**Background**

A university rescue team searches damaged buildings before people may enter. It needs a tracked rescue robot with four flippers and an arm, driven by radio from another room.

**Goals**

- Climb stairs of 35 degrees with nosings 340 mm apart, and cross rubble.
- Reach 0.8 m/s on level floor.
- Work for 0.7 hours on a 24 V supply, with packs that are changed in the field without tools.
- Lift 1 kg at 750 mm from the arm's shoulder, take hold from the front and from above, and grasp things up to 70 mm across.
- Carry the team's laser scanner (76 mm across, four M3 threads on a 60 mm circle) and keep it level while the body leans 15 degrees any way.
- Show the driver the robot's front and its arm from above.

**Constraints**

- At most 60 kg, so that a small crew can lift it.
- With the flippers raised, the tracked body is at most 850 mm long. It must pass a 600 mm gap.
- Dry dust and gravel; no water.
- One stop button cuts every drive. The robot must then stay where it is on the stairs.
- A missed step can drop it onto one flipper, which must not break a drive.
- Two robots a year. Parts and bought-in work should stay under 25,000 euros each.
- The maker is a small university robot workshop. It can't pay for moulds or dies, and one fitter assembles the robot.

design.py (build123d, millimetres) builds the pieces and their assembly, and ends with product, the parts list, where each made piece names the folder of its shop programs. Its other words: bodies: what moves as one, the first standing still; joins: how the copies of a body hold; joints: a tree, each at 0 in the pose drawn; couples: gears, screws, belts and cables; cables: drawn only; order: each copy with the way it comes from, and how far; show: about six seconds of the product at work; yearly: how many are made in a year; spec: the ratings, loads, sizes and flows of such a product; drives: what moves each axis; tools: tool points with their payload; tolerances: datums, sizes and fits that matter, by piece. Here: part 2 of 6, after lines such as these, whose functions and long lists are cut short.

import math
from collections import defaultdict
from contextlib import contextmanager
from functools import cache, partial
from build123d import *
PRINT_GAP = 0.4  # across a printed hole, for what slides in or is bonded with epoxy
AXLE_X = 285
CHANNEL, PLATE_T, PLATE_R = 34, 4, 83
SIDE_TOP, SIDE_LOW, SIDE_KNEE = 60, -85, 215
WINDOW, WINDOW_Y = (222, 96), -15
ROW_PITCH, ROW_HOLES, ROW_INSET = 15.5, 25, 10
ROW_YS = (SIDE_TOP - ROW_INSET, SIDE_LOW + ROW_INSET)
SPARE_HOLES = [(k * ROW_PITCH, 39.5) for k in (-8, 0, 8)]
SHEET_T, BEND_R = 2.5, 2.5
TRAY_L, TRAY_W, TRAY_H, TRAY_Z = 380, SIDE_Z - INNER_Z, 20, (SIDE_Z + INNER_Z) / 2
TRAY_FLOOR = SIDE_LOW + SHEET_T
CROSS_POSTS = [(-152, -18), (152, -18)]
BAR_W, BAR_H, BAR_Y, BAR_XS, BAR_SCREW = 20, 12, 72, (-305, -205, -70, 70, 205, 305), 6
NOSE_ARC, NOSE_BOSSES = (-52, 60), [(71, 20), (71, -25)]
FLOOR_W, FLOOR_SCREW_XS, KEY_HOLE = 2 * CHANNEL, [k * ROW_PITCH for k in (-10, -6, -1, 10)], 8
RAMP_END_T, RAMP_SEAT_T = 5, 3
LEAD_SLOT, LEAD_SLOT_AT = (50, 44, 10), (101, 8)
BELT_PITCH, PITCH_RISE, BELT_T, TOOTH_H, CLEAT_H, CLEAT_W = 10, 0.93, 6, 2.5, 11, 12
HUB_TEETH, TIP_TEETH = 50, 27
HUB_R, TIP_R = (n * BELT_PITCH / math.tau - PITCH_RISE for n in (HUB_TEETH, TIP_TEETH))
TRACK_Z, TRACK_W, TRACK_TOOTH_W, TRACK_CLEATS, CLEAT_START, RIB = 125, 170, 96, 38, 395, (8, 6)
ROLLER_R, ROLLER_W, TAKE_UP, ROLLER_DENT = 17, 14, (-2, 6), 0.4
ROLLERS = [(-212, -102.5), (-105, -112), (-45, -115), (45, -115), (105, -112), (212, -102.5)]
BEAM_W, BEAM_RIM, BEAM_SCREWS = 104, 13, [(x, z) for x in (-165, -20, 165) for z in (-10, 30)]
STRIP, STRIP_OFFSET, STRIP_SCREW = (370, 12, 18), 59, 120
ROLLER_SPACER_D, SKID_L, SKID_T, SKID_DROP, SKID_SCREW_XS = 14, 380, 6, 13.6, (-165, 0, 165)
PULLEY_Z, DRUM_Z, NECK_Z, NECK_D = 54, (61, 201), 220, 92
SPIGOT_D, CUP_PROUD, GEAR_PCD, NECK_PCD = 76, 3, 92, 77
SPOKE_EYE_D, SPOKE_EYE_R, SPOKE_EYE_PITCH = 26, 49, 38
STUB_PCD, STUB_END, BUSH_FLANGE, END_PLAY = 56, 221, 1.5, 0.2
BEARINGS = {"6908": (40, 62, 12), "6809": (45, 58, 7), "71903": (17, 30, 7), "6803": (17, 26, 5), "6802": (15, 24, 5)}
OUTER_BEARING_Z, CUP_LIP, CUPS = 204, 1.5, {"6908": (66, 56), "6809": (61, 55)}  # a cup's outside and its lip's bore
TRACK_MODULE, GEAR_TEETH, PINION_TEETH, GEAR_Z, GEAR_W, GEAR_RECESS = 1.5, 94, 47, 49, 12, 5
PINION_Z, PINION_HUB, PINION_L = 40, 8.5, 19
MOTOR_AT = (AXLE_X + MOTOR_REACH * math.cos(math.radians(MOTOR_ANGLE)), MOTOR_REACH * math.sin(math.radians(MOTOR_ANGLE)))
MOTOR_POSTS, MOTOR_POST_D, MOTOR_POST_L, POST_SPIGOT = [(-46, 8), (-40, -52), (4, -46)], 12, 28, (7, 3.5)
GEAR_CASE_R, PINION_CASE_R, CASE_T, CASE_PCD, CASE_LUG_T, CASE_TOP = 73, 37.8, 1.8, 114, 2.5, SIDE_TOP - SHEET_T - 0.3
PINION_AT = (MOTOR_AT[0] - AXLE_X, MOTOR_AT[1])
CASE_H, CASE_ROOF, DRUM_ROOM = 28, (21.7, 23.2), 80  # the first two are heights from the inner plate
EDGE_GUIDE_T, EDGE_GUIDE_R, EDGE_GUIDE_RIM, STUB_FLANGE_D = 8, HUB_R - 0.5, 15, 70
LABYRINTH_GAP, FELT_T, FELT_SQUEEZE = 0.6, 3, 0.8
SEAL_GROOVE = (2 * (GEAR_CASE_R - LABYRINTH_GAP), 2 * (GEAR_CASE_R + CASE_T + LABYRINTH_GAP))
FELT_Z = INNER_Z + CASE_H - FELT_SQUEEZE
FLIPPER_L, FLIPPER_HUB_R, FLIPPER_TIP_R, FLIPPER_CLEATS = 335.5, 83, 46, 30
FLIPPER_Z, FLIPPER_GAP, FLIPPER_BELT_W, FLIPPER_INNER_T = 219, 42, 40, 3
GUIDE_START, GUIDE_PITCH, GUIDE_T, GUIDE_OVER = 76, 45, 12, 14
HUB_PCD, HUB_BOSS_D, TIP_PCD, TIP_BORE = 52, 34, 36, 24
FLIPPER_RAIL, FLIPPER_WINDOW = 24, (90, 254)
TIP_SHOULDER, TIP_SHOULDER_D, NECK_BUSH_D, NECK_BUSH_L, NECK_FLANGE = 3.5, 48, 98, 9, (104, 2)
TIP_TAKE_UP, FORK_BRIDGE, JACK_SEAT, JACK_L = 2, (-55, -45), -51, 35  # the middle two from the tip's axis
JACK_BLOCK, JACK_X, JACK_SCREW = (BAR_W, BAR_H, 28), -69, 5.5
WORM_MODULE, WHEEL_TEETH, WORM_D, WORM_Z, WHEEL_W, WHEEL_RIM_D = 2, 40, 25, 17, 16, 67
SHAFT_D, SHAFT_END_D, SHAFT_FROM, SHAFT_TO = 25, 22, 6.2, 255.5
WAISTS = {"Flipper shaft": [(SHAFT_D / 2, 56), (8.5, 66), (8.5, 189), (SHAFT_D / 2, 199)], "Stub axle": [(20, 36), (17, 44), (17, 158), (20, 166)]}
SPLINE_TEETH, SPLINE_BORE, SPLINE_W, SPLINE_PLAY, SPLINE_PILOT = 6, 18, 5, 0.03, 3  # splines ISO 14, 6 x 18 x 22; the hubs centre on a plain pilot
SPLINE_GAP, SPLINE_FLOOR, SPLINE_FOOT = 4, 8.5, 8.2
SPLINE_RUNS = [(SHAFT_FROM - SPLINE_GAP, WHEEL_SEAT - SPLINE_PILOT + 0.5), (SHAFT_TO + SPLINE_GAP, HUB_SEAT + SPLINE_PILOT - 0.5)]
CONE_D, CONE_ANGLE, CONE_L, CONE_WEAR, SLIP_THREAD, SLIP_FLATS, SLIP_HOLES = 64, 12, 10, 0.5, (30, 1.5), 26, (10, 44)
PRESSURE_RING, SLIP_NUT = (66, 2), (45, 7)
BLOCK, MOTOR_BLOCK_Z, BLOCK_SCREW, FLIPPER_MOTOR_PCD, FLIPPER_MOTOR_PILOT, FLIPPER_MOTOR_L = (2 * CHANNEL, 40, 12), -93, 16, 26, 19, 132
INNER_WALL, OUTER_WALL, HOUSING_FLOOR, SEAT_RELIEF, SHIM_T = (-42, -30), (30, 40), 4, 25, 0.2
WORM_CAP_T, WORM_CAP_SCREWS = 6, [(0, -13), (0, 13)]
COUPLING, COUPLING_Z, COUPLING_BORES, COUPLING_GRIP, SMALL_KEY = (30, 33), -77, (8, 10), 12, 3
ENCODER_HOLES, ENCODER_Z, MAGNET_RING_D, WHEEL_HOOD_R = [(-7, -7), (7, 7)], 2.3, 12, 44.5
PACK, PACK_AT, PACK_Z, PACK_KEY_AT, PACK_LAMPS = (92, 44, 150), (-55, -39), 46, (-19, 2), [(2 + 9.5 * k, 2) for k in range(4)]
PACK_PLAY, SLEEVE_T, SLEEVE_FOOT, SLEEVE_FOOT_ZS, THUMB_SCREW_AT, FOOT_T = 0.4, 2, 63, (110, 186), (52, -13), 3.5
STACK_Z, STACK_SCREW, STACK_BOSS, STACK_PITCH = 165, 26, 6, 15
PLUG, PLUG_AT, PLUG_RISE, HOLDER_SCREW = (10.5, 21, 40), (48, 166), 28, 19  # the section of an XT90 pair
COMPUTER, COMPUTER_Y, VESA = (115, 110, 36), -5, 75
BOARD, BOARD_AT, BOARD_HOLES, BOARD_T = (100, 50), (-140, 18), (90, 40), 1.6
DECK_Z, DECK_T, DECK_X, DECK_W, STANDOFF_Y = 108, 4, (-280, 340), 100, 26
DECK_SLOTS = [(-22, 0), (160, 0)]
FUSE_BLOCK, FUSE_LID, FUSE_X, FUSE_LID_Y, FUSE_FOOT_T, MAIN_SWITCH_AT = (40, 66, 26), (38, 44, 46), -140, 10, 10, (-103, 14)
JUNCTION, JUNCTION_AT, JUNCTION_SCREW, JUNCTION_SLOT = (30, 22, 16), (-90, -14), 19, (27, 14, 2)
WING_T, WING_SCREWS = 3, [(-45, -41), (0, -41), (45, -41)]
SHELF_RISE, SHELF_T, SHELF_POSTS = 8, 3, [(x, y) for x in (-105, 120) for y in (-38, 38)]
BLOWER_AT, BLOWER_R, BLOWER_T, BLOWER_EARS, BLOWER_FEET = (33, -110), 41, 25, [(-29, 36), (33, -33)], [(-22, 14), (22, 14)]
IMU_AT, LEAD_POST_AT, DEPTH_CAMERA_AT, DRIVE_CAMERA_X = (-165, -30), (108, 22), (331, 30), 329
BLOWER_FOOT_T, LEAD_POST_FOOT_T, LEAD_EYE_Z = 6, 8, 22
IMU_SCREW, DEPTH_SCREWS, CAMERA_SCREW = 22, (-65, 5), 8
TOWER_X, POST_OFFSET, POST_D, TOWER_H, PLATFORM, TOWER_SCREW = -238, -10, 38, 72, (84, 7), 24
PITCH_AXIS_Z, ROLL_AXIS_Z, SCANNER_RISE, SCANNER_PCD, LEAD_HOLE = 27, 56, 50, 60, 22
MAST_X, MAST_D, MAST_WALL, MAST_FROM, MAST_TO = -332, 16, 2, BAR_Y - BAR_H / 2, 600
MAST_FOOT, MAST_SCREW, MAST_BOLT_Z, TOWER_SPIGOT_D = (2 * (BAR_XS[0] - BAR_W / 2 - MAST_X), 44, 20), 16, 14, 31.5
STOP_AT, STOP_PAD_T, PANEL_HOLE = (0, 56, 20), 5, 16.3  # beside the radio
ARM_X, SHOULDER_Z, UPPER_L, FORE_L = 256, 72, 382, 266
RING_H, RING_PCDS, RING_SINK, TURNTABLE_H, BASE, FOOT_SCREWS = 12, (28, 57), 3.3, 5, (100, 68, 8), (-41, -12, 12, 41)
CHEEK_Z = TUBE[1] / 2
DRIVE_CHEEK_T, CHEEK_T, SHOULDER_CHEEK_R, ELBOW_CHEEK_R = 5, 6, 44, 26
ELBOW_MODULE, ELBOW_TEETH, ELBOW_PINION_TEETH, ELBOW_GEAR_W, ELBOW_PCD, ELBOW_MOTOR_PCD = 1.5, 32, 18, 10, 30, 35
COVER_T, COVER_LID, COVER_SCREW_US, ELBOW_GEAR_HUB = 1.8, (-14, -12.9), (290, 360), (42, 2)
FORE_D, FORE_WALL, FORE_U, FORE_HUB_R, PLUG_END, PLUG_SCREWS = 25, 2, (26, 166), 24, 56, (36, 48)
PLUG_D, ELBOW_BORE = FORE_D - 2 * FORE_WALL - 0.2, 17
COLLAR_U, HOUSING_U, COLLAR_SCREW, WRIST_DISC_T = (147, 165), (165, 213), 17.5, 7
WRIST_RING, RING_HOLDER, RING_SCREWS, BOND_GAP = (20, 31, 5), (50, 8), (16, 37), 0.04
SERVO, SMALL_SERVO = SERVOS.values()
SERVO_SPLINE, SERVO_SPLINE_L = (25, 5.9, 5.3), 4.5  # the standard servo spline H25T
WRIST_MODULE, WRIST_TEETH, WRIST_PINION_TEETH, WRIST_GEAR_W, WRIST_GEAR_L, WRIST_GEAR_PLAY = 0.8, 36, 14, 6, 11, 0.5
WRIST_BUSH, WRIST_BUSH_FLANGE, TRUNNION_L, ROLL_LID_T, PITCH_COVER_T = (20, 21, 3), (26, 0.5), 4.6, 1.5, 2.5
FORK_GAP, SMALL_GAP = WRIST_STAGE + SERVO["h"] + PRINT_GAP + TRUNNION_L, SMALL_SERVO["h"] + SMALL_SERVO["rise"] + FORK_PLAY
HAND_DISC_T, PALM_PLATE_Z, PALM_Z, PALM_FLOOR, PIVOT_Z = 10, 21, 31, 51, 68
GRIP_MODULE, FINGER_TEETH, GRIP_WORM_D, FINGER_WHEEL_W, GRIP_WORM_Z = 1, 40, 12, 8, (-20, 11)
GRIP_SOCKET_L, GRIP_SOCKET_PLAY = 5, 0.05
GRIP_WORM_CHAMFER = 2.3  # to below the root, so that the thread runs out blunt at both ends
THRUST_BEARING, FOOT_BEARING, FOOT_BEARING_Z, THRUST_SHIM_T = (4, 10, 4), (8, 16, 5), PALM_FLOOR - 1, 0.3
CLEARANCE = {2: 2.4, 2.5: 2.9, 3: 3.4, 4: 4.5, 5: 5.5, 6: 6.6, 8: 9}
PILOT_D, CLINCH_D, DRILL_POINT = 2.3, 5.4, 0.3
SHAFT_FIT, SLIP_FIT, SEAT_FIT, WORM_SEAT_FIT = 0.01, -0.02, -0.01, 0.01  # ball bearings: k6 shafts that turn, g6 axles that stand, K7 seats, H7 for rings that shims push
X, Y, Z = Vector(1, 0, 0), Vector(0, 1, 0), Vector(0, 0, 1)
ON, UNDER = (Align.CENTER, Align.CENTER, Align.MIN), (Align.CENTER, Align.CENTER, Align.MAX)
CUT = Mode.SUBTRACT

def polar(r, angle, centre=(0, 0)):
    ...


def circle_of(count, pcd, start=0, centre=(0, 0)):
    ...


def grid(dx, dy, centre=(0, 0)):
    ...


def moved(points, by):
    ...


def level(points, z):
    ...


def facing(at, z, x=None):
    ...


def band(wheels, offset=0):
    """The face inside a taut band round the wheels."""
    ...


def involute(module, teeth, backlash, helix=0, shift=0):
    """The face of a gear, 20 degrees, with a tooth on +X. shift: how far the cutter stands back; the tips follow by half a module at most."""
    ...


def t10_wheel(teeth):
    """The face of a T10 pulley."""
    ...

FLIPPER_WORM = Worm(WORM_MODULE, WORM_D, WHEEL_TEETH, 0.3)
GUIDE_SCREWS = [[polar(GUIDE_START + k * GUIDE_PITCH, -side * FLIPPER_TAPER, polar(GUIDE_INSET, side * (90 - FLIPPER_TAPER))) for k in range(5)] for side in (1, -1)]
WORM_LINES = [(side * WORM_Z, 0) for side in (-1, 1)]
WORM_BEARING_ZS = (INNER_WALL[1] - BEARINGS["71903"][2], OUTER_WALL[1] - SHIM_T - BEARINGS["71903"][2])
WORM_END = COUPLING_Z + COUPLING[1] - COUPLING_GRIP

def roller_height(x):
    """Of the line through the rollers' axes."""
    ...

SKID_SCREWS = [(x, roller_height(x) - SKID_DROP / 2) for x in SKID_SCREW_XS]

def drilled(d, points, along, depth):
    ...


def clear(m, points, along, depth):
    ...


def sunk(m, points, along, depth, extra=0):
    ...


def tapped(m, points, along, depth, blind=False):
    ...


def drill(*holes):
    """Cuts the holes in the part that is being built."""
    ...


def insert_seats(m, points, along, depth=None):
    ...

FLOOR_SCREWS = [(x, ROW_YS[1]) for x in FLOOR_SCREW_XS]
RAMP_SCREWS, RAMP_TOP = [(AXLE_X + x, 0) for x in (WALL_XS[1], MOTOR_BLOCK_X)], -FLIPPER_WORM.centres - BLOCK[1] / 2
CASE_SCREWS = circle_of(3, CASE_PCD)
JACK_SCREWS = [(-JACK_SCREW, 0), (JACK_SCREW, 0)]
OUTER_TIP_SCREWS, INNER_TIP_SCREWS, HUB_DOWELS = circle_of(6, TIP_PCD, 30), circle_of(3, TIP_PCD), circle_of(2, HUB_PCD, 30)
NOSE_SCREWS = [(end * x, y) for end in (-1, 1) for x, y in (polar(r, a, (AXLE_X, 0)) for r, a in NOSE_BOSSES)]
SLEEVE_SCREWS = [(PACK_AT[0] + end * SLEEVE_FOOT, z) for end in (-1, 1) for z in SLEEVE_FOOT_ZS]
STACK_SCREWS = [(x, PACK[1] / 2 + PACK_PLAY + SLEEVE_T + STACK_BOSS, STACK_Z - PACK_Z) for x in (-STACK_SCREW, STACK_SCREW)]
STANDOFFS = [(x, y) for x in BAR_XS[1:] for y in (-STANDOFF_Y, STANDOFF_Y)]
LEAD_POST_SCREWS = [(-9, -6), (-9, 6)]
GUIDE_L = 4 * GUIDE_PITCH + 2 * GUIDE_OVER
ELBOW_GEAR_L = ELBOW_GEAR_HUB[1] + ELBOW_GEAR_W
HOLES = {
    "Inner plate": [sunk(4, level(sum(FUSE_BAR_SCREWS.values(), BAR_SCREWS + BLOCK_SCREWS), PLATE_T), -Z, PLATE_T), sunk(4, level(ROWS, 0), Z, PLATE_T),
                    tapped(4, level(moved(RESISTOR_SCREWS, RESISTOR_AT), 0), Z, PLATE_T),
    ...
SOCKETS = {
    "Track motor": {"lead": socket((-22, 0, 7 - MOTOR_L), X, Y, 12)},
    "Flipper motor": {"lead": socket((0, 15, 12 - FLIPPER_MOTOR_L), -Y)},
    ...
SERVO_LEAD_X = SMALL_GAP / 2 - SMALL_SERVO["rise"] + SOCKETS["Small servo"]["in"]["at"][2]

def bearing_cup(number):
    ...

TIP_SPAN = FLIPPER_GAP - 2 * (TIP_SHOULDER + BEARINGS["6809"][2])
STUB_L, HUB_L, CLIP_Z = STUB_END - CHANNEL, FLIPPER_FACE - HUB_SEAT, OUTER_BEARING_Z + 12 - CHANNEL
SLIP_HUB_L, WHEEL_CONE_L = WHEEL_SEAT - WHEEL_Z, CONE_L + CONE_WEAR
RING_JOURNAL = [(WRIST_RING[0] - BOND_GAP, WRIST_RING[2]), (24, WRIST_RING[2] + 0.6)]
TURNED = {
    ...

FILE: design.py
    "Slip hub": dict(outside=[(CONE_D, CONE_L), (SLIP_THREAD[0], SLIP_HUB_L)], inside=[(SPLINE_BORE, SLIP_HUB_L - SPLINE_PILOT), (SHAFT_END_D, SLIP_HUB_L)]),
    "End washer": dict(outside=[(28, 3)], inside=[(8.5, 3)], edge=0.3),
    "Flipper worm": dict(start=WORM_END, outside=[(COUPLING_BORES[1] - 0.02, WORM_BEARING_ZS[0] - 1), (17 + SHAFT_FIT, INNER_WALL[1]), (19.5, -16), (WORM_D + 2 * WORM_MODULE, 16),
                                                  (19.5, WORM_BEARING_ZS[1]), (17 + SHAFT_FIT, OUTER_WALL[1] - 0.5)]),
    "Tip axle": dict(outside=[(TIP_SHOULDER_D, TIP_SHOULDER), (45 + SLIP_FIT, FLIPPER_GAP)], inside=[(28, FLIPPER_GAP)]),
    "Tip spacer": dict(outside=[(TIP_SHOULDER_D, TIP_SHOULDER - 0.1)], inside=[(45.1, TIP_SHOULDER - 0.1)], edge=0.2),
    "Tip sleeve": dict(outside=[(48, TIP_SPAN)], inside=[(45.1, TIP_SPAN)], edge=0.2),
    "Neck bush": dict(start=-NECK_BUSH_L, outside=[(NECK_BUSH_D - 0.25, 0), NECK_FLANGE], inside=[(NECK_D + 0.6, NECK_FLANGE[1])]),
    "Main bearing cup": bearing_cup("6908"),
    "Tip bearing cup": bearing_cup("6809"),
    "Track gear": dict(outside=[(TRACK_MODULE * (GEAR_TEETH + 2), GEAR_W)], edge=0.3,
                       inside=[(126, GEAR_RECESS), (CUPS["6908"][0] + 0.05, GEAR_RECESS + CUP_PROUD - 0.5), (SPIGOT_D + 1, GEAR_W)]),
    "Track pinion": dict(outside=[(26, PINION_HUB), (TRACK_MODULE * (PINION_TEETH + 2), PINION_L)], inside=[(12, PINION_L)]),
    "Cross post": dict(outside=[(12, TRAY_W)]),
    "Motor post": dict(start=-POST_SPIGOT[1], outside=[(POST_SPIGOT[0] - 0.02, 0), (MOTOR_POST_D, MOTOR_POST_L), (POST_SPIGOT[0] - 0.02, MOTOR_POST_L + POST_SPIGOT[1])], edge=0.3),
    "Roller spacer": dict(outside=[(ROLLER_SPACER_D, BEAM_W - 2 * SHEET_T)]),
    "Turntable": dict(outside=[(19.98, RING_H), (38, RING_H + TURNTABLE_H), (19.98, RING_H + TURNTABLE_H + 6)], inside=[(12, RING_H + TURNTABLE_H + 6)]),
    "Elbow gear": dict(outside=[ELBOW_GEAR_HUB, (ELBOW_MODULE * (ELBOW_TEETH + 2), ELBOW_GEAR_L), (19.6, CHEEK_Z - FORE_D / 2)], inside=[(ELBOW_BORE, CHEEK_Z - FORE_D / 2)], edge=0.3),
    "Elbow idler": dict(outside=[(ELBOW_MODULE * (ELBOW_TEETH + 2), ELBOW_GEAR_W)], inside=[(11.98, ELBOW_GEAR_W)], edge=0.3),
    "Idler axle": dict(start=-CHEEK_T, outside=[(7.98, 0), (9.96, ELBOW_GEAR_W + 0.8), (13, 2 * CHEEK_Z - 0.3), (7.98, 2 * CHEEK_Z + CHEEK_T)], edge=0.3),
    "Elbow pinion": dict(outside=[(ELBOW_MODULE * (ELBOW_PINION_TEETH + 2), 12), (20, 20)], inside=[(10, 20)], edge=0.3),
    "Elbow shaft": dict(outside=[(ELBOW_BORE - 0.03, 2 * CHEEK_Z + 10)], inside=[(12, 2 * CHEEK_Z + 10)]),
    "Elbow spacer": dict(outside=[(19.8, CHEEK_Z - FORE_D / 2)], inside=[(17.1, CHEEK_Z - FORE_D / 2)], edge=0.2),
    "Ring holder": dict(outside=[RING_HOLDER], inside=[(27, RING_HOLDER[1] - WRIST_RING[2]), (WRIST_RING[1] + BOND_GAP, RING_HOLDER[1])], edge=0.3),
    "Wrist disc": dict(outside=[*RING_JOURNAL, (30, WRIST_DISC_T)], inside=[(6, WRIST_DISC_T)], edge=0.3),
    "Wrist gear": dict(outside=[(WRIST_MODULE * (WRIST_TEETH + 2), WRIST_GEAR_W), (WRIST_BUSH[0] - 0.06, WRIST_GEAR_L)], inside=[(5.98, WRIST_GEAR_L)], edge=0.3),
    "Wrist trunnion": dict(outside=[(WRIST_BUSH[0] - 0.06, TRUNNION_L)], inside=[(6, TRUNNION_L)], edge=0.3),
    "Hand disc": dict(outside=[*RING_JOURNAL, (56, HAND_DISC_T)], inside=[(5, HAND_DISC_T)], edge=0.3),
    "Grip worm": dict(start=GRIP_WORM_Z[0], outside=[(FOOT_BEARING[0] - 0.02, FOOT_BEARING_Z + FOOT_BEARING[2] - PIVOT_Z), (9.4, -9), (GRIP_WORM_D + 2 * GRIP_MODULE, 9),
                                                     (8, GRIP_WORM_Z[1]), (THRUST_BEARING[0] - 0.02, GRIP_WORM_Z[1] + THRUST_BEARING[2] - 0.3)], edge=0.2, crest=GRIP_WORM_CHAMFER),
}


def end_taps(name, m, depth):
    low, high = TURNED[name].get("start", 0), TURNED[name]["outside"][-1][1]
    return [tapped(m, [(0, 0, low)], Z, depth, blind=True), tapped(m, [(0, 0, high)], -Z, depth, blind=True)]


# Holes on the axis of turned pieces
AXIAL = {
    "Flipper shaft": [dict(tapped(8, [(0, 0, SHAFT_TO)], -Z, 18), core_depth=75), dict(drilled(MAGNET_RING_D + 0.1, [(0, 0, SHAFT_FROM)], Z, 3), flat=True),
                      dict(drilled(10, [(0, 0, SHAFT_FROM)], Z, 110), core=10, core_depth=110)],
    "Grip worm": [dict(drilled(SERVO_SPLINE[2], [(0, 0, GRIP_WORM_Z[0])], Z, GRIP_SOCKET_L), core=SERVO_SPLINE[2], core_depth=GRIP_SOCKET_L + 2)],
    "Cross post": end_taps("Cross post", 6, 14),
    "Roller spacer": end_taps("Roller spacer", 8, 16),
    "Motor post": end_taps("Motor post", 5, 13),
}
# Keyways to DIN 6885: width, and depth from the axis
KEYWAYS = {"Track pinion": (4, 7.8), "Turntable": (4, 7.8), "Elbow pinion": (3, 6.4)}
# Spur gears: module, teeth, backlash
SPURS = {"Track gear": (TRACK_MODULE, GEAR_TEETH, 0.05), "Track pinion": (TRACK_MODULE, PINION_TEETH, 0.05), "Elbow gear": (ELBOW_MODULE, ELBOW_TEETH, 0.1),
         "Elbow idler": (ELBOW_MODULE, ELBOW_TEETH, 0.1), "Elbow pinion": (ELBOW_MODULE, ELBOW_PINION_TEETH, 0.1), "Wrist gear": (WRIST_MODULE, WRIST_TEETH, 0.06)}


def wall(rows, start, edge, outward, crest=0):
    """Points (r, z) along a stepped wall, with its free corners chamfered; circlip grooves stay sharp."""
    points, ends = [], [start] + [z for _, z in rows]
    for k, (d, z) in enumerate(rows):
        cuts = []
        for j in (k - 1, k + 1):
            drop = outward * (d - rows[j][0]) / 2 if 0 <= j < len(rows) else 2 * edge
            groove = 0 < j < len(rows) - 1 and ends[j + 1] - ends[j] < 2
            cuts.append(0 if groove else round(max(min(edge, drop / 2), 0), 2))
        if crest and (d, z) == max(rows):
            cuts = [crest, crest]
        r = d / 2
        points += [(r - outward * cuts[0], ends[k]), (r, ends[k] + cuts[0])] if cuts[0] else [(r, ends[k])]
        points += [(r, z - cuts[1]), (r - outward * cuts[1], z)] if cuts[1] else [(r, z)]
    return points[:1] + [b for a, b in zip(points, points[1:]) if math.dist(a, b) > 1e-6]


def walls(outside, inside=(), start=0, edge=0.5, crest=0):
    return wall(outside, start, edge, 1, crest), wall(inside, start, edge, -1) if inside else [(0, start), (0, outside[-1][1])]


def section(outside, inside=(), start=0, edge=0.5, crest=0):
    """The half section of a round piece, to be revolved about Z."""
    outer, inner = walls(outside, inside, start, edge, crest)
    with BuildSketch(Plane.XZ) as sketch:
        Polygon(*outer, *inner[::-1], align=None)
    return sketch.sketch


def keyway(name):
    width, depth = KEYWAYS[name]
    Box(depth, width, 200, align=(Align.MIN, Align.CENTER, Align.CENTER), mode=CUT)


def spline_bore():
    """The section of a splined hub's bore, with a groove on +X."""
    with BuildSketch() as sketch:
        with PolarLocations(0, SPLINE_TEETH):
            Rectangle(SHAFT_END_D, SPLINE_W, align=(Align.MIN, Align.CENTER))
        Circle(SHAFT_END_D / 2, mode=Mode.INTERSECT)
        Circle(SPLINE_BORE / 2)
    return sketch.sketch


def servo_spline(play=0):
    """The corners of a servo's output spline."""
    teeth, tip, root = SERVO_SPLINE
    return [polar(((tip, root)[k % 2] + play) / 2, 180 * k / teeth) for k in range(2 * teeth)]


def cone_r(z):
    """Of the cone on which a worm wheel sits."""
    return CONE_D / 2 - z * math.tan(math.radians(CONE_ANGLE))


def channel(width, height):
    """The section of a bent channel across X, its web's outer face on z = 0."""
    stand = (Align.CENTER, Align.MIN)
    with BuildSketch(Plane.YZ) as sketch:
        RectangleRounded(width, 2 * height, BEND_R + SHEET_T, align=stand)
        with Locations((0, SHEET_T)):
            RectangleRounded(width - 2 * SHEET_T, 2 * height, BEND_R, align=stand, mode=CUT)
        Rectangle(width, height, align=stand, mode=Mode.INTERSECT)
    return sketch.sketch


def rounded(length, width, radius, z=0, at=(0, 0)):
    with BuildSketch(Plane.XY.offset(z)) as sketch:
        with Locations(at):
            RectangleRounded(length, width, radius)
    return sketch.sketch


def arc_wall(r, thickness, angles):
    """The face of a wall outside radius r, between two angles."""
    low, high = angles
    with BuildSketch() as sketch:
        Circle(r + thickness)
        Circle(r, mode=CUT)
        Polygon((0, 0), *[polar(3 * r, low + (high - low) * k / 4) for k in range(5)], align=None, mode=Mode.INTERSECT)
    return sketch.sketch


def bearing_seat(number, points):
    """Bores seats with a lead-in from z = 0, in the part that is being built."""
    r, width = (BEARINGS[number][1] + SEAT_FIT) / 2, BEARINGS[number][2]
    with Locations(*points):
        Cylinder(r, width, align=ON, mode=CUT)
        Cone(r + 0.3, r, 0.3, align=ON, mode=CUT)


def pierce(d, points):
    """Cuts round holes in the sketch that is being built."""
    with Locations(*points):
        Circle(d / 2, mode=CUT)


# ---------------------------------------------------------------- frame
def make_inner_plate():
    """Carries both stub axles of a side, the worm drives and the trays."""
    with BuildPart() as plate:
        with BuildSketch():
            SlotCenterToCenter(2 * AXLE_X, 2 * PLATE_R)
            for x in (-AXLE_X, AXLE_X):
                pierce(36.2, [(x, 0)])
                pierce(CLEARANCE[5], circle_of(6, STUB_PCD, centre=(x, 0)))
            pierce(CLEARANCE[6], CROSS_POSTS)
            pierce(CLEARANCE[4], grid(VESA, VESA, (0, COMPUTER_Y)) + FLOOR_SCREWS)
            pierce(CLEARANCE[3], NOSE_SCREWS)
            with Locations(LEAD_SLOT_AT):
                RectangleRounded(*LEAD_SLOT, rotation=90, mode=CUT)
            with Locations((-115, -50), (0, -56), (115, -56)):  # vents
                RectangleRounded(56, 22, 8, mode=CUT)
            with Locations((0, COMPUTER_Y)):
                RectangleRounded(130, 56, 8, mode=CUT)
        extrude(amount=PLATE_T)
        drill(*HOLES["Inner plate"])
    return plate.part


def make_side_plate():
    with BuildPart() as plate:
        with BuildSketch():
            add(band([(-AXLE_X, 0, SIDE_TOP), (-SIDE_KNEE, SIDE_LOW + 10, 10), (SIDE_KNEE, SIDE_LOW + 10, 10), (AXLE_X, 0, SIDE_TOP)]))
            with Locations((0, WINDOW_Y)):
                RectangleRounded(*WINDOW, 3, mode=CUT)
            with Locations(*[(0, y) for y in ROW_YS]), GridLocations(ROW_PITCH, 0, ROW_HOLES, 1):
                Circle(CLEARANCE[4] / 2, mode=CUT)
            pierce(CLEARANCE[4], SPARE_HOLES)
            pierce(NECK_D + 4, [(-AXLE_X, 0), (AXLE_X, 0)])
            pierce(CLEARANCE[6], CROSS_POSTS)
        extrude(amount=PLATE_T)
    return plate.part


def make_top_tray():
    with BuildPart() as tray:
        extrude(channel(TRAY_W, TRAY_H), TRAY_L / 2, both=True)
        with BuildSketch():
            with GridLocations(120, 0, 3, 1):
                RectangleRounded(104, 100, 12)
        extrude(amount=SHEET_T, mode=CUT)
        drill(*HOLES["Top tray"])
    return tray.part


def make_bottom_tray():
    with BuildPart() as tray:
        extrude(channel(TRAY_W, TRAY_H), TRAY_L / 2, both=True)
        drill(*HOLES["Bottom tray"])
    return tray.part


def make_roller_beam():
    """Hangs under the bottom tray. The end rollers slide in its slots to tension the track."""
    axles = [(x, SIDE_LOW - y) for x, y in ROLLERS]
    with BuildPart() as beam:
        extrude(channel(BEAM_W, 50), axles[-1][0] + BEAM_RIM, both=True)
        with BuildSketch(Plane.XZ):
            add(band([(x, z, BEAM_RIM) for x, z in axles[::-1] + [(axles[0][0], -20), (axles[-1][0], -20)]]))
            pierce(8.3, axles[1:-1])
            pierce(CLEARANCE[4], [(x, SIDE_LOW - y) for x, y in SKID_SCREWS])
            with Locations(*moved([axles[0], axles[-1]], (0, sum(TAKE_UP) / 2))):
                SlotCenterToCenter(TAKE_UP[1] - TAKE_UP[0], 8.3, rotation=90, mode=CUT)
        extrude(amount=BEAM_W, both=True, mode=Mode.INTERSECT)
        with BuildSketch():
            with Locations((-85, 0), (80, 0)):  # they clear the tray's nuts
                RectangleRounded(108, 78, 5)
            with Locations((SLEEVE_SCREWS[2][0], SLEEVE_SCREWS[2][1] - TRACK_Z)):
                Circle(5)
        extrude(amount=SHEET_T, mode=CUT)
        drill(clear(4, level(BEAM_SCREWS, 0), Z, SHEET_T))
    return beam.part


def make_skid():
    """Lies under the rollers' spacers, inside a flange of the beam. Where a stair's nose lifts the belt between two rollers, the teeth slide on it."""
    ends, inner = [(x, roller_height(x)) for x in (-SKID_L / 2, SKID_L / 2)], ROLLERS[1:-1]
    ramps = [(x, roller_height(x) - SKID_DROP) for x in (15 - SKID_L / 2, SKID_L / 2 - 15)]
    sole = [(ends[0][0], ends[0][1] - 8), ramps[0], *moved(inner, (0, -SKID_DROP)), ramps[1], (ends[1][0], ends[1][1] - 8)]
    with BuildPart() as skid:
        with BuildSketch():
            Polygon(*sole, *moved([ends[1], *inner[::-1], ends[0]], (0, -1)), align=None)
            pierce(ROLLER_SPACER_D + 0.1, inner)
            pierce(CLEARANCE[4], SKID_SCREWS)
        extrude(amount=SKID_T)
    return skid.part


def make_cross_member():
    with BuildPart() as bar:
        Box(BAR_W, 2 * CHANNEL, BAR_H)
        drill(*HOLES["Cross member"])
    return bar.part


def make_floor_plate():
    """A channel under the flipper motors, screwed along both inner plates. A long key reaches its screws through the side plates' lower rows of holes."""
    with BuildPart() as floor:
        extrude(channel(FLOOR_W, TRAY_H), TRAY_L / 2, both=True)
        drill(*HOLES["Floor plate"])
    return floor.part


def make_floor_ramp():
    """Covers the couplings, closes an end of the floor, and leads a stone under its edge."""
    start, knee, end = TRAY_L / 2 + PRINT_GAP, AXLE_X + MOTOR_BLOCK_Z + BLOCK[2], AXLE_X + INNER_WALL[1]
    with BuildPart() as ramp:
        with BuildSketch(Plane.XZ):
            Polygon((start, SIDE_LOW), (knee, SIDE_LOW), (end, RAMP_TOP - RAMP_END_T), (end, RAMP_TOP), (start, RAMP_TOP), align=None)
        extrude(amount=CHANNEL - PRINT_GAP, both=True)
        drill(clear(4, level(RAMP_SCREWS, RAMP_TOP), -Z, RAMP_SEAT_T), drilled(8.4, level(RAMP_SCREWS, RAMP_TOP - RAMP_SEAT_T), -Z, TRAY_H))
    return ramp.part


def make_nose_cover():
    """Closes an end of the centre channel. At the rear, the notch passes the mast's foot."""
    half = CHANNEL - 0.1
    with BuildPart() as cover:
        with BuildSketch():
            add(arc_wall(PLATE_R - 3, 3, NOSE_ARC))
            for r, angle in NOSE_BOSSES:
                with Locations(polar(r + 3, angle)):
                    SlotCenterToCenter(6, 8, rotation=angle)
        extrude(amount=half, both=True)
        with Locations((50, MAST_FROM - 1, 0)):
            Box(40, 20, MAST_FOOT[1] + 2, align=(Align.CENTER, Align.MIN, Align.CENTER), mode=CUT)
        for side in (-1, 1):
            drill(drilled(PILOT_D, level([polar(*boss) for boss in NOSE_BOSSES], side * half), -side * Z, 12))
    return cover.part


def mitred_bar(length, height, width):
    """The side of a bar whose ends are cut back by 30 degrees toward its sliding face, +Y."""
    lean = height / 2 * math.tan(math.radians(30))
    with BuildSketch(Plane.XY.offset(-width / 2)) as sketch:
        Trapezoid(length + 2 * lean, height, 60)
    return sketch.sketch


def make_slide_strip():
    length, width, height = STRIP
    with BuildPart() as strip:
        extrude(Rot(90, 0, 0) * mitred_bar(length, height, width), width)
        drill(*HOLES["Slide strip"])
    return strip.part


def make_turned(name):
    """A turned piece with its waist, teeth, keyway and holes."""
    with BuildPart() as piece:
        revolve(section(**TURNED[name]), Axis.Z)
        if name in WAISTS:
            with BuildSketch(Plane.XZ):
                Polygon(*WAISTS[name], align=None)
            revolve(axis=Axis.Z, mode=CUT)
        if name in SPURS:
            extrude(involute(*SPURS[name]), 40, dir=Z, mode=Mode.INTERSECT)
        if name in KEYWAYS:
            keyway(name)
        drill(*AXIAL.get(name, []), *HOLES.get(name, []))
    return piece.part


def make_cross_post():
    return make_turned("Cross post")


def make_roller_spacer():
    return make_turned("Roller spacer")


# ---------------------------------------------------------------- track drive
def make_stub_axle():
    """Hollow: the pulleys run on it, the flipper shaft in it."""
    return make_turned("Stub axle")


def make_track_gear():
    """Centred on the bearing cup that stands out of the main pulley."""
    return make_turned("Track gear")


def make_track_pinion():
    return make_turned("Track pinion")


def make_motor_post():
    """Its spigots stand in reamed holes of both plates, and so set the gears' centres."""
    return make_turned("Motor post")


def make_motor_plate():
    """Carries the track motor, and is the lid of the gear case over the pinion."""
    from_motor = (-MOTOR_AT[0], -MOTOR_AT[1])
    with BuildPart() as plate:
        with BuildSketch():
            add(band([(0, 0, PINION_CASE_R + CASE_T), *[(x, y, 8) for x, y in MOTOR_POSTS]]))
            pierce(2 * DRUM_ROOM, moved([(AXLE_X, 0)], from_motor))
            with Locations((0, CASE_TOP - MOTOR_AT[1])):
                Rectangle(60, 10, align=(Align.CENTER, Align.MIN), mode=CUT)
            pierce(15, moved(CROSS_POSTS[1:], from_motor))
        extrude(amount=PLATE_T)
        drill(*HOLES["Motor plate"])
    return plate.part

def make_pinion_guard():
    """Walls in the pinion from the inner plate up to the motor plate, and roofs the mesh as far as the gear case. Its fixed seams get a bead of silicone."""
    eyes, corner = moved(MOTOR_POSTS[::2], PINION_AT), (Align.MAX, Align.MIN, Align.MIN)
    with BuildPart() as guard:
        with BuildSketch():
            with Locations(PINION_AT):
                Circle(PINION_CASE_R + CASE_T)
            with Locations(*eyes):
                Circle(MOTOR_POST_D / 2 + 3)
            pierce(2 * PINION_CASE_R, [PINION_AT])
            pierce(MOTOR_POST_D + PRINT_GAP, eyes)
        extrude(amount=MOTOR_POST_L)
        with BuildSketch(Plane.XY.offset(CASE_ROOF[0])):
            with Locations(PINION_AT):
                Circle(PINION_CASE_R + CASE_T)
            Circle(DRUM_ROOM + 3, mode=Mode.INTERSECT)
        extrude(amount=MOTOR_POST_L - CASE_ROOF[0])
        drill(drilled(2 * (GEAR_CASE_R + CASE_T) + PRINT_GAP, [(0, 0, 0)], Z, MOTOR_POST_L), drilled(2 * DRUM_ROOM, [(0, 0, CASE_ROOF[1])], Z, MOTOR_POST_L))
        with Locations((TRAY_L / 2 + 5 - AXLE_X, CASE_TOP, 0)):  # room for the top tray's web
            Box(60, 10, MOTOR_POST_L, align=corner, mode=CUT)
        for drop, height in ((TRAY_H + 0.5, SHEET_T), (7.5, SHEET_T + BEND_R)):  # and for its flange and bend
            with Locations((TRAY_L / 2 + 0.5 - AXLE_X, SIDE_TOP - drop, 0)):
                Box(60, 30, height + 0.2, align=corner, mode=CUT)
    return guard.part


def make_edge_guide():
    """A spoked ring under the belt's inboard edge, centred on the stub axle's flange. Where a stone presses the belt in, it slides on this ring and bridges the gear case."""
    with BuildPart() as guide:
        with BuildSketch():
            Circle(EDGE_GUIDE_R)
            pierce(2 * (PINION_CASE_R + CASE_T + PRINT_GAP), [PINION_AT])
            Circle(GEAR_CASE_R + CASE_T)
            Circle(EDGE_GUIDE_R - EDGE_GUIDE_RIM, mode=CUT)
            with PolarLocations(0, 2 * len(CASE_SCREWS)):
                Rectangle(GEAR_CASE_R, 9, align=(Align.MIN, Align.CENTER))
            Circle(STUB_FLANGE_D / 2 + 6)
            pierce(STUB_FLANGE_D + 0.2, [(0, 0)])
            pierce(2 * PINION_CASE_R, [PINION_AT])
        extrude(amount=EDGE_GUIDE_T)
        drill(*HOLES["Edge guide"])
    return guide.part


def make_gear_case():
    """Stands on the edge guide and walls in the track gear. Its unbroken rim runs in a groove of the main pulley, against a felt ring."""
    with BuildPart() as case:
        revolve(section([(2 * (GEAR_CASE_R + CASE_T), CASE_H)], [(CASE_PCD - 10, EDGE_GUIDE_T + CASE_T), (2 * GEAR_CASE_R, CASE_H)], EDGE_GUIDE_T, 0.3), Axis.Z)
        with Locations(*level(CASE_SCREWS, EDGE_GUIDE_T)):
            Cylinder(4, CASE_LUG_T, align=ON)
        drill(drilled(2 * PINION_CASE_R, [(*PINION_AT, 0)], Z, CASE_ROOF[0]), clear(3, level(CASE_SCREWS, EDGE_GUIDE_T), Z, CASE_LUG_T))
    return case.part


def make_main_bearing_cup():
    """Both cups are bonded into their pulley on a mandrel, which sets them in line and at their distance."""
    return make_turned("Main bearing cup")


def cup_pockets(number, low, high, end, start=0):
    """The half section of a pulley's bore, for bearings whose outer faces lie at low and high."""
    (outside, _), depth = CUPS[number], BEARINGS[number][2] + CUP_LIP + PRINT_GAP
    d = outside + PRINT_GAP
    return section([(d + 1, start + 0.5), (d, low + depth), (54, high - depth), (d, end - 0.5), (d + 1, end)], start=start, edge=0)


def make_main_pulley():
    """A spoked T10 drum with a groove for the belt's rib, a neck for the flipper pulley, and toward the gear a closed end whose plain rim overlaps the gear case."""
    low, high, end, groove, seat = (z - PULLEY_Z for z in (*DRUM_Z, NECK_Z, TRACK_Z, OUTER_BEARING_Z))
    rim, felt = HUB_R - TOOTH_H - 3, FELT_Z + FELT_T - PULLEY_Z
    with BuildPart() as pulley:
        with BuildSketch(Plane.XY.offset(low)):
            add(t10_wheel(HUB_TEETH))
            Circle(rim, mode=CUT)
            with PolarLocations(rim / 2 + 0.5, 10):
                Rectangle(rim + 1, 2)
        extrude(amount=high - low)
        with BuildSketch(Plane.XZ):
            with Locations((SPOKE_EYE_R, groove)), GridLocations(0, SPOKE_EYE_PITCH, 1, 3):
                Circle(SPOKE_EYE_D / 2)
        revolve(axis=Axis.Z, mode=CUT)
        revolve(section([(SPIGOT_D, low), (GEAR_PCD + 16, low + 4), (SPIGOT_D, low + 13), (60, high - 6), (NECK_D, end)], start=CUP_PROUD), Axis.Z)
        with Locations(*level(circle_of(4, GEAR_PCD, 45), low)):
            Cylinder(7, 13, align=ON)
        revolve(section([(2 * rim + 2, low + 1.5)], start=low, edge=0), Axis.Z)
        revolve(section([(2 * EDGE_GUIDE_R, felt + CASE_T)], [(SEAL_GROOVE[0] - 2 * CASE_T, felt + CASE_T)], low, 0), Axis.Z)
        revolve(section([(2 * DRUM_ROOM, low + 1), (SEAL_GROOVE[1], felt)], [(SEAL_GROOVE[0], felt)], edge=0), Axis.Z, mode=CUT)
        revolve(section([(2 * rim + 2, groove + 8)], [(2 * rim - 9, groove + 8)], groove - 8, 0), Axis.Z)
        revolve(section([(2 * HUB_R + 2, groove + RIB[0] / 2 + 1)], [(2 * (HUB_R - RIB[1]) - 1, groove + RIB[0] / 2 + 1)], groove - RIB[0] / 2 - 1, 0), Axis.Z, mode=CUT)
        revolve(cup_pockets("6908", 0, seat + BEARINGS["6908"][2], end, CUP_PROUD), Axis.Z, mode=CUT)
        drill(insert_seats(5, level(circle_of(4, GEAR_PCD, 45), low), Z), insert_seats(5, level(circle_of(4, NECK_PCD), end), -Z, 14))
    return pulley.part


def make_flipper_pulley():
    """Its pilot enters the main pulley's neck; the recess round it takes the neck bush's flange."""
    with BuildPart() as pulley:
        extrude(t10_wheel(HUB_TEETH), FLIPPER_BELT_W)
        with Locations((0, 0, 6)):
            Cylinder(HUB_R - TOOTH_H - 4, FLIPPER_BELT_W, align=ON, mode=CUT)
        with BuildSketch():
            with PolarLocations(60, 10):
                Rectangle(26, 2.5)
        extrude(amount=FLIPPER_BELT_W - 6)
        revolve(section([(CUPS["6908"][0], 1)], start=OUTER_BEARING_Z + 12 + PRINT_GAP - NECK_Z), Axis.Z)
        revolve(section([(NECK_FLANGE[0] + 2, FLIPPER_Z + NECK_FLANGE[1] + PRINT_GAP - NECK_Z)], [(NECK_D, FLIPPER_Z + NECK_FLANGE[1] + PRINT_GAP - NECK_Z)], edge=0), Axis.Z, mode=CUT)
        drill(drilled(54, [(0, 0, -4)], Z, 10), clear(5, level(circle_of(4, NECK_PCD), 0), Z, 6), drilled(14, level(circle_of(10, 124, 18), 0), Z, 6))
    return pulley.part


# ---------------------------------------------------------------- flippers
def flipper_outline(offset=0):
    return band([(FLIPPER_L, 0, FLIPPER_TIP_R), (0, 0, FLIPPER_HUB_R)], offset)


def tip_slots(screws):
    """Cuts the tip's bore and the slots in which its axle slides, in the sketch that is being built."""
    pierce(TIP_BORE, [(FLIPPER_L, 0)])
    with Locations(*moved(screws, (FLIPPER_L, 0))):
        SlotCenterToCenter(2 * TIP_TAKE_UP, CLEARANCE[3], mode=CUT)


def make_flipper_outer_plate():
    with BuildPart() as plate:
        with BuildSketch():
            add(flipper_outline())
            pierce(HUB_BOSS_D + 0.3, [(0, 0)])
            pierce(CLEARANCE[4], GUIDE_SCREWS[0] + GUIDE_SCREWS[1])
            tip_slots(OUTER_TIP_SCREWS)
        extrude(amount=PLATE_T)
        drill(*HOLES["Flipper outer plate"])
    return plate.part


def make_flipper_inner_plate():
    """Open between the guides: grit falls out there, and a spanner reaches the jack screw."""
    inside, (start, end) = flipper_outline(-FLIPPER_RAIL), FLIPPER_WINDOW
    with BuildSketch() as window:
        add(inside)
        with Locations(((start + end) / 2, 0)):
            Rectangle(end - start, 2 * FLIPPER_HUB_R, mode=Mode.INTERSECT)
        fillet(window.vertices(), 10)
    with BuildPart() as plate:
        with BuildSketch():
            add(flipper_outline())
            add(window.sketch, mode=CUT)
            pierce(NECK_BUSH_D, [(0, 0)])
            pierce(CLEARANCE[4], GUIDE_SCREWS[0][::4] + GUIDE_SCREWS[1][::4] + moved(JACK_SCREWS, (FLIPPER_L + JACK_X, 0)))
            tip_slots(INNER_TIP_SCREWS)
        extrude(amount=FLIPPER_INNER_T)
    return plate.part


def make_neck_bush():
    """The inner plate bears through it on the main pulley's neck, so that both plates share a side load on the tip."""
    return make_turned("Neck bush")


def make_flipper_guide():
    """Spaces the plates and backs the belt's straight run."""
    with BuildPart() as guide:
        extrude(mitred_bar(GUIDE_L, GUIDE_T, FLIPPER_GAP), FLIPPER_GAP)
        drill(*HOLES["Flipper guide"])
    return guide.part


def make_jack_block():
    """Its screw pushes the tip fork, and so tensions the belt before the tip's screws are tightened."""
    with BuildPart() as block:
        Box(*JACK_BLOCK, align=ON)
        drill(*HOLES["Jack block"])
    return block.part


def make_tip_fork():
    """Straddles the tip pulley, and bears on both ends of its axle."""
    play, leg = 0.3, TIP_SHOULDER - 0.6
    with BuildPart() as fork:
        with BuildSketch(Plane.XY.offset(play)):
            with Locations((FORK_BRIDGE[0], 0)):
                RectangleRounded(37, 26, 1, align=(Align.MIN, Align.CENTER))
            pierce(TIP_SHOULDER_D, [(0, 0)])
        extrude(amount=FLIPPER_GAP - 2 * play)
        with Locations((FORK_BRIDGE[1], 0, leg)):
            Box(40, 30, FLIPPER_GAP - 2 * leg, align=(Align.MIN, Align.CENTER, Align.MIN), mode=CUT)
        drill(drilled(5 + PRINT_GAP, [(FORK_BRIDGE[0], 0, FLIPPER_GAP / 2)], X, JACK_SEAT - FORK_BRIDGE[0]))
    return fork.part


def make_tip_axle():
    return make_turned("Tip axle")


def make_tip_spacer():
    return make_turned("Tip spacer")


def make_tip_sleeve():
    return make_turned("Tip sleeve")


def make_tip_bearing_cup():
    return make_turned("Tip bearing cup")


def make_tip_pulley():
    width = FLIPPER_GAP - 2 * TIP_SHOULDER
    with BuildPart() as pulley:
        extrude(t10_wheel(TIP_TEETH), width)
        revolve(cup_pockets("6809", 0, width, width), Axis.Z, mode=CUT)
        drill(drilled(4.5, level(circle_of(27, 70), 0), Z, width))
    return pulley.part


def make_flipper_hub():
    blank = make_turned("Flipper hub")
    with BuildPart() as hub:
        add(blank)
        extrude(spline_bore(), HUB_L, mode=CUT)
    return hub.part


def make_slip_hub():
    """The torque limiter: a disc spring presses the worm wheel onto its cone. The encoder reads the shaft, and so keeps the flipper's angle through a slip."""
    blank = make_turned("Slip hub")
    with BuildPart() as hub:
        add(blank)
        Cone(cone_r(0), cone_r(SLIP_HUB_L), SLIP_HUB_L, align=ON, mode=Mode.INTERSECT)
        extrude(spline_bore(), SLIP_HUB_L, mode=CUT)
        with Locations((0, 0, CONE_L)), PolarLocations(SLIP_FLATS / 2, 2):
            Box(5, SLIP_FLATS, SLIP_HUB_L, align=(Align.MIN, Align.CENTER, Align.MIN), mode=CUT)
    return hub.part


def make_pressure_ring():
    """Lies between wheel and spring. The hub's flats hold it, so that a slip doesn't turn the nut."""
    with BuildSketch() as hole:
        Circle(SLIP_THREAD[0] / 2 + 0.15)
        Rectangle(SLIP_FLATS + 0.2, CONE_D, mode=Mode.INTERSECT)
    with BuildPart() as ring:
        with BuildSketch():
            Circle(PRESSURE_RING[0] / 2)
            add(hole.sketch, mode=CUT)
        extrude(amount=PRESSURE_RING[1])
    return ring.part


def make_end_washer():
    return make_turned("End washer")


def spline_cuts():
    """The flutes that leave one tooth on +X and clear the gap beside it: the angle they are cut from, their floor, and their places across."""
    flank = (SPLINE_W - SPLINE_PLAY + SPLINE_GAP) / 2
    return [(0, SPLINE_FOOT, (-flank, flank)), (180 / SPLINE_TEETH, SPLINE_FLOOR, (0,))]


def make_flipper_shaft():
    blank = make_turned("Flipper shaft")
    with BuildPart() as shaft:
        add(blank)
        for angle, floor, lanes in spline_cuts():
            with BuildSketch(*[Plane.YZ.rotated((0, 0, angle + 360 * k / SPLINE_TEETH)).offset(floor) for k in range(SPLINE_TEETH)]):
                for start, end in SPLINE_RUNS:
                    with Locations(*[(y, (start + end) / 2) for y in lanes]):
                        SlotCenterToCenter(abs(end - start), SPLINE_GAP, rotation=90)
            extrude(amount=SHAFT_END_D / 2 - SPLINE_FOOT, mode=CUT)
    return shaft.part


def make_worm(name, worm):
    with BuildPart() as piece:
        revolve(section(**TURNED[name]), Axis.Z)
        for groove in worm.grooves(max(TURNED[name]["outside"])[1]):
            add(groove, mode=CUT)
        drill(*AXIAL.get(name, []), *HOLES.get(name, []))
    return piece.part


def make_worm_housing():
    """Holds both worms of an end in seats bored in line, and the grease between its walls. Dowels in the inner plates keep the gears' centres."""
    width, height, _ = BLOCK
    seat = BEARINGS["71903"][1] + WORM_SEAT_FIT
    with BuildPart() as housing:
        with Locations((0, 0, INNER_WALL[0])):
            Box(width, height, OUTER_WALL[1] - INNER_WALL[0], align=ON)
        chamfer(housing.edges().filter_by(Axis.Z).group_by(Axis.Y)[-1], 0.5)
        with Locations((0, HOUSING_FLOOR, INNER_WALL[1])):
            Box(width, height, OUTER_WALL[0] - INNER_WALL[1], align=ON, mode=CUT)
        drill(dict(drilled(seat, level(WORM_LINES, OUTER_WALL[1]), -Z, OUTER_WALL[1] - WORM_BEARING_ZS[0]), countersink=seat + 0.6),
              drilled(SEAT_RELIEF, level(WORM_LINES, INNER_WALL[0]), Z, BLOCK[2]), *HOLES["Worm housing"])
    return housing.part


def make_worm_cap():
    """Takes the worms' thrust. The shims under it set their end play on the bench."""
    with BuildPart() as cap:
        extrude(rounded(BLOCK[0] - 2, BLOCK[1], 12), WORM_CAP_T)
        drill(*HOLES["Worm cap"])
    return cap.part


def make_motor_block():
    with BuildPart() as block:
        Box(*BLOCK, align=ON)
        drill(drilled(FLIPPER_MOTOR_PILOT, level(WORM_LINES, 0), Z, BLOCK[2]), *HOLES["Motor block"])
    return block.part


def make_encoder_holder():
    """Hangs from an end cross member between the two worm wheels, with an encoder on each face. Its hood comes down to the worm housing, and closes the gear case."""
    x, top = BAR_XS[-1] - AXLE_X, BAR_Y - BAR_H / 2
    with BuildPart() as holder:
        extrude(band([(0, 0, 14), (x, top - 8, 6)]), ENCODER_Z, both=True)
        with BuildSketch():
            Circle(WHEEL_HOOD_R + 2)
            Circle(WHEEL_HOOD_R, mode=CUT)
            with Locations((0, BLOCK[1] / 2 - FLIPPER_WORM.centres + PRINT_GAP)):
                Rectangle(100, 20, align=(Align.CENTER, Align.MAX), mode=CUT)
        extrude(amount=CHANNEL - 0.3, both=True)
        with Locations((x, top - 2.5, 0)):
            Box(16, 5, 26)
        drill(clear(4, [(x, top, z) for z in (-8, 8)], -Y, 5), drilled(1.6, level(grid(14, 14), -ENCODER_Z), Z, 2 * ENCODER_Z),
              drilled(8.4, [(x, top - 5, z) for z in (-8, 8)], -Y, 30), drilled(7, [(*polar(WHEEL_HOOD_R + 4, 150), 0)], -Vector(*polar(1, 150)), 8))
    return holder.part


# ---------------------------------------------------------------- fittings inside the track loops
def make_pack_sleeve():
    """The pack slides in through the side window, above the tray's flange, and a thumb screw holds it. The flipper drivers stand on the roof."""
    length = PACK[2]
    width, height = (size + 2 * PACK_PLAY for size in PACK[:2])
    floor, leg = TRAY_FLOOR - PACK_AT[1], (width + SLEEVE_T) / 2
    feet = [(x - PACK_AT[0], floor, z - PACK_Z) for x, z in SLEEVE_SCREWS]
    with BuildPart() as sleeve:
        with BuildSketch(Plane.XY.offset(-SLEEVE_T)):
            RectangleRounded(width + 2 * SLEEVE_T, height + 2 * SLEEVE_T, 6)
            with Locations((-leg, 0), (leg, 0)):
                Rectangle(SLEEVE_T, -floor, align=(Align.CENTER, Align.MAX))
        extrude(amount=length + SLEEVE_T)
        with Locations((*THUMB_SCREW_AT, length)):
            Cylinder(6.5, 16, align=UNDER)
        with Locations(*[facing(at, Y) for at in STACK_SCREWS]):
            Cylinder(5, STACK_BOSS + 1, align=UNDER)
        with Locations(*[(x - math.copysign(5, x), y, z) for x, y, z in feet]):
            Box(22, FOOT_T, 14, align=(Align.CENTER, Align.MIN, Align.CENTER))
        extrude(rounded(width, height, 4), length, mode=CUT)
        loft([rounded(width, height, 4, length - 2), rounded(width + 2, height + 2, 5, length)], mode=CUT)
        extrude(rounded(width - 20, height - 16, 4), -SLEEVE_T, mode=CUT)
        with Locations((0, 0, 52)):
            Box(width - 22, 2 * height, 84, mode=CUT)
        with Locations((0, SOCKETS["Battery pack"]["lead"]["at"][1], length)):  # notches for the lead and for two fingers
            Box(2 * width, 16, 24, align=UNDER, mode=CUT)
        drill(clear(4, feet, Y, FOOT_T), insert_seats(5, [(*THUMB_SCREW_AT, length)], -Z), insert_seats(3, STACK_SCREWS, -Y, STACK_BOSS + 0.5))
    return sleeve.part


def make_plug_holder():
    """The robot's half of the plug is bonded in its pocket; its cores leave through the arch below."""
    with BuildPart() as holder:
        extrude(rounded(16, 2 * HOLDER_SCREW + 10, 4), FOOT_T)
        extrude(rounded(16, 27, 2), PLUG_RISE + 12)
        extrude(rounded(PLUG[0] + PRINT_GAP, PLUG[1] + PRINT_GAP, 1, z=PLUG_RISE), 12, mode=CUT)
        with Locations((0, 0, 1.5)):
            Box(20, 17, PLUG_RISE - 1.5, align=ON, mode=CUT)
        drill(clear(4, [(0, y, 0) for y in (-HOLDER_SCREW, HOLDER_SCREW)], Z, FOOT_T))
    return holder.part


def make_power_board():
    with BuildPart() as board:
        with BuildSketch():
            Rectangle(*BOARD)
            pierce(3.2, grid(*BOARD_HOLES))
        extrude(amount=BOARD_T)
    return board.part


# ---------------------------------------------------------------- deck, tower and mast
def make_deck():
    with BuildPart() as deck:
        with BuildSketch():
            with Locations((sum(DECK_X) / 2, 0)):
                RectangleRounded(DECK_X[1] - DECK_X[0], DECK_W, 10)
            pierce(CLEARANCE[4], STANDOFFS)
            pierce(CLEARANCE[3], circle_of(6, RING_PCDS[1], centre=(ARM_X, 0)))
            pierce(44, [(ARM_X, 0)])
            pierce(TOWER_SPIGOT_D + PRINT_GAP, [(TOWER_X + POST_OFFSET, 0)])
            pierce(PANEL_HOLE + 3, [MAIN_SWITCH_AT])
            with Locations((FUSE_X, FUSE_LID_Y)):
                RectangleRounded(FUSE_LID[0] + 2, FUSE_LID[1] + 2, 4, mode=CUT)
            with Locations(JUNCTION_AT):
                RectangleRounded(*JUNCTION_SLOT, mode=CUT)
            pierce(CLEARANCE[3], moved([(-IMU_SCREW, 0), (IMU_SCREW, 0)], IMU_AT) + moved([(0, y) for y in DEPTH_SCREWS], DEPTH_CAMERA_AT))
            with Locations(*DECK_SLOTS):
                RectangleRounded(*LEAD_SLOT, mode=CUT)
        extrude(amount=DECK_T)
        drill(*HOLES["Deck"])
    return deck.part


def make_wing():
    """Reaches over the right track and carries the blower."""
    with BuildPart() as wing:
        with BuildSketch() as outline:
            Polygon((-80, -32), (-80, -52), (-32, -85), (-52, -165), (30, -185), (72, -150), (72, -62), (60, -52), (60, -32), align=None)
            fillet(outline.vertices().filter_by(lambda v: v.Y < -70), 18)
            fillet(outline.vertices().filter_by(lambda v: v.Y > -63), 3)
            pierce(CLEARANCE[4], WING_SCREWS)
        extrude(amount=WING_T)
        drill(*HOLES["Wing"])
    return wing.part


def make_shelf():
    with BuildPart() as shelf:
        with BuildSketch():
            with Locations(((SHELF_POSTS[0][0] + SHELF_POSTS[-1][0]) / 2, 0)):
                Rectangle(SHELF_POSTS[-1][0] - SHELF_POSTS[0][0] + 20, 76)
            with Locations(*SHELF_POSTS):
                Circle(14)
            pierce(CLEARANCE[3], SHELF_POSTS)
            pierce(PANEL_HOLE, [MAIN_SWITCH_AT])
            with Locations(DECK_SLOTS[0]):
                RectangleRounded(*LEAD_SLOT, mode=CUT)
            with Locations(JUNCTION_AT):
                RectangleRounded(*JUNCTION_SLOT, mode=CUT)
        extrude(amount=SHELF_T)
        drill(*HOLES["Shelf"])
    return shelf.part


def make_blower_bracket():
    with BuildPart() as bracket:
        with BuildSketch(Plane.XZ):
            ears = moved(BLOWER_EARS, (0, BLOWER_R))
            add(band([(*ears[0], 5), (ears[0][0], 5, 5), (ears[1][0], 5, 5), (*ears[1], 5.5)]))
            pierce(PILOT_D, ears)
        extrude(amount=-7)
        extrude(rounded(60, 26, 3, at=(0, 13)), BLOWER_FOOT_T)
        drill(clear(3, level(BLOWER_FEET, 0), Z, BLOWER_FOOT_T))
    return bracket.part


def make_lead_post():
    """The arm's lead slides through its eye as the base turns; the lead's coiled end draws it back."""
    with BuildPart() as post:
        with BuildSketch(Plane.YZ.offset(-4)):
            Polygon((-12, 0), (12, 0), (12, 24), (20, 56), (13, 56), (0, 44), (-10, 50), (-16, 50), (-12, 24), align=None)
            pierce(13, [(0, LEAD_EYE_Z)])
        extrude(amount=10)
        fillet(post.edges().filter_by(GeomType.CIRCLE), 2)
        extrude(rounded(16, 24, 2, at=(-8, 0)), LEAD_POST_FOOT_T)
        drill(clear(3, level(LEAD_POST_SCREWS, 0), Z, LEAD_POST_FOOT_T))
    return post.part


def make_tower():
    """A hollow post for the scanner's leads, under a round platform. Its spigot stands in the deck."""
    d, t = PLATFORM
    with BuildPart() as tower:
        with Locations((POST_OFFSET, 0, 0)):
            Cone(POST_D / 2 - 2, POST_D / 2 + 1, TOWER_H, align=ON)
        revolve(section([(d, TOWER_H + t)], start=TOWER_H, edge=1), Axis.Z)
        with Locations((POST_OFFSET, 0, 0)):
            Cylinder(TOWER_SPIGOT_D / 2, DECK_T, align=UNDER)
            Cylinder(TOWER_SPIGOT_D / 2 - 2.5, DECK_T, align=UNDER, mode=CUT)
            Cone(TOWER_SPIGOT_D / 2 - 2.5, POST_D / 2 - 1.5, TOWER_H, align=ON, mode=CUT)
        drill(clear(3, level(grid(2 * TOWER_SCREW, 2 * TOWER_SCREW), TOWER_H), Z, t), drilled(12, [(-LEAD_HOLE, 0, TOWER_H - 1), (0, SERVO_LEAD_X, TOWER_H - 1)], Z, t + 1))
    return tower.part


def make_gimbal_foot():
    s = SMALL_SERVO
    with BuildPart() as foot:
        extrude(rounded(2 * TOWER_SCREW + 10, 2 * TOWER_SCREW + 10, 5), 3)
        extrude(rounded(24, s["w"] + 8, 2), PITCH_AXIS_Z + 3)
        with Locations((0, -PRINT_GAP / 2, 3)):
            Box(40, s["w"] + PRINT_GAP, 40, align=ON, mode=CUT)
        drill(clear(3, level(grid(2 * TOWER_SCREW, 2 * TOWER_SCREW), 0), Z, 3), drilled(12, [(0, LEAD_HOLE, 0), (SERVO_LEAD_X, 0, 0)], Z, 3), drilled(12, [(-8, -s["w"] / 2 - 4, 10)], Y, 5),
              clear(3, [(SMALL_GAP / 2 - s["rise"] - s["h"] / 2, s["w"] / 2, PITCH_AXIS_Z - x) for x in s["holes"]], Y, 4))
    return foot.part


def small_fork(reach):
    """Two legs along +Z from the axis Y of a small servo: one for its horn at -Y, one for its pivot."""
    with BuildPart() as legs:
        with BuildSketch(Plane.XZ):
            Circle(9)
            Rectangle(18, reach, align=(Align.CENTER, Align.MIN))
        extrude(amount=SMALL_GAP / 2 + 3, both=True)
        Box(30, SMALL_GAP, 2 * reach + 2, mode=CUT)
        drill(drilled(6.3, [(0, SMALL_GAP / 2, 0)], Y, 3), clear(2, [(x, -SMALL_GAP / 2, z) for x, z in circle_of(4, SMALL_SERVO["pcd"], 45)], -Y, 3))
    return legs.part


def make_gimbal_cradle():
    """Swings about X on the pitch servo and carries the roll servo."""
    s = SMALL_SERVO
    top = ROLL_AXIS_Z - PITCH_AXIS_Z - s["w"] / 2
    legs = Rot(0, 0, 90) * small_fork(top)
    with BuildPart() as cradle:
        add(legs)
        extrude(rounded(s["front"] + SMALL_GAP / 2 + 4, 26, 2, z=top - 3, at=((SMALL_GAP / 2 + 2 - s["front"]) / 2, 0)), 3)
        drill(sunk(3, [(-x, s["rise"] + s["h"] / 2 - SMALL_GAP / 2, top - 3) for x in s["holes"]], Z, 3))
    return cradle.part


def make_scanner_table():
    legs = small_fork(SCANNER_RISE - 4)
    with BuildPart() as table:
        add(legs)
        with Locations((0, -POST_OFFSET, SCANNER_RISE)):
            Cylinder(44, 5, align=UNDER)
        with Locations((0, 0, SCANNER_RISE - 4)):
            Box(26, SMALL_GAP + 6, 13, align=UNDER)
        drill(clear(3, level(circle_of(4, SCANNER_PCD, 45, (0, -POST_OFFSET)), SCANNER_RISE), -Z, 5))
    return table.part


def make_mast():
    with BuildPart() as mast:
        with BuildSketch():
            Circle(MAST_D / 2)
            Circle(MAST_D / 2 - MAST_WALL, mode=CUT)
        extrude(amount=MAST_TO - MAST_FROM)
        drill(*HOLES["Mast"])
    return mast.part


def mast_clamp(low, high, screw_z, bore):
    """Adds a slit collar on the mast's axis, bored from bore[0] to bore[1], with lugs for an M4 screw at its back."""
    with Locations((0, 0, low)):
        Cylinder(12, high - low, align=ON)
    with Locations((-15, 0, screw_z)):
        Box(14, 12, 14)
    with Locations((0, 0, bore[0])):
        Cylinder(MAST_D / 2, bore[1] - bore[0], align=ON, mode=CUT)
    with Locations((-15, 0, bore[0])):
        Box(20, 1.5, bore[1] - bore[0], align=ON, mode=CUT)
    drill(clear(4, [(-16.5, -6, screw_z)], Y, 12))
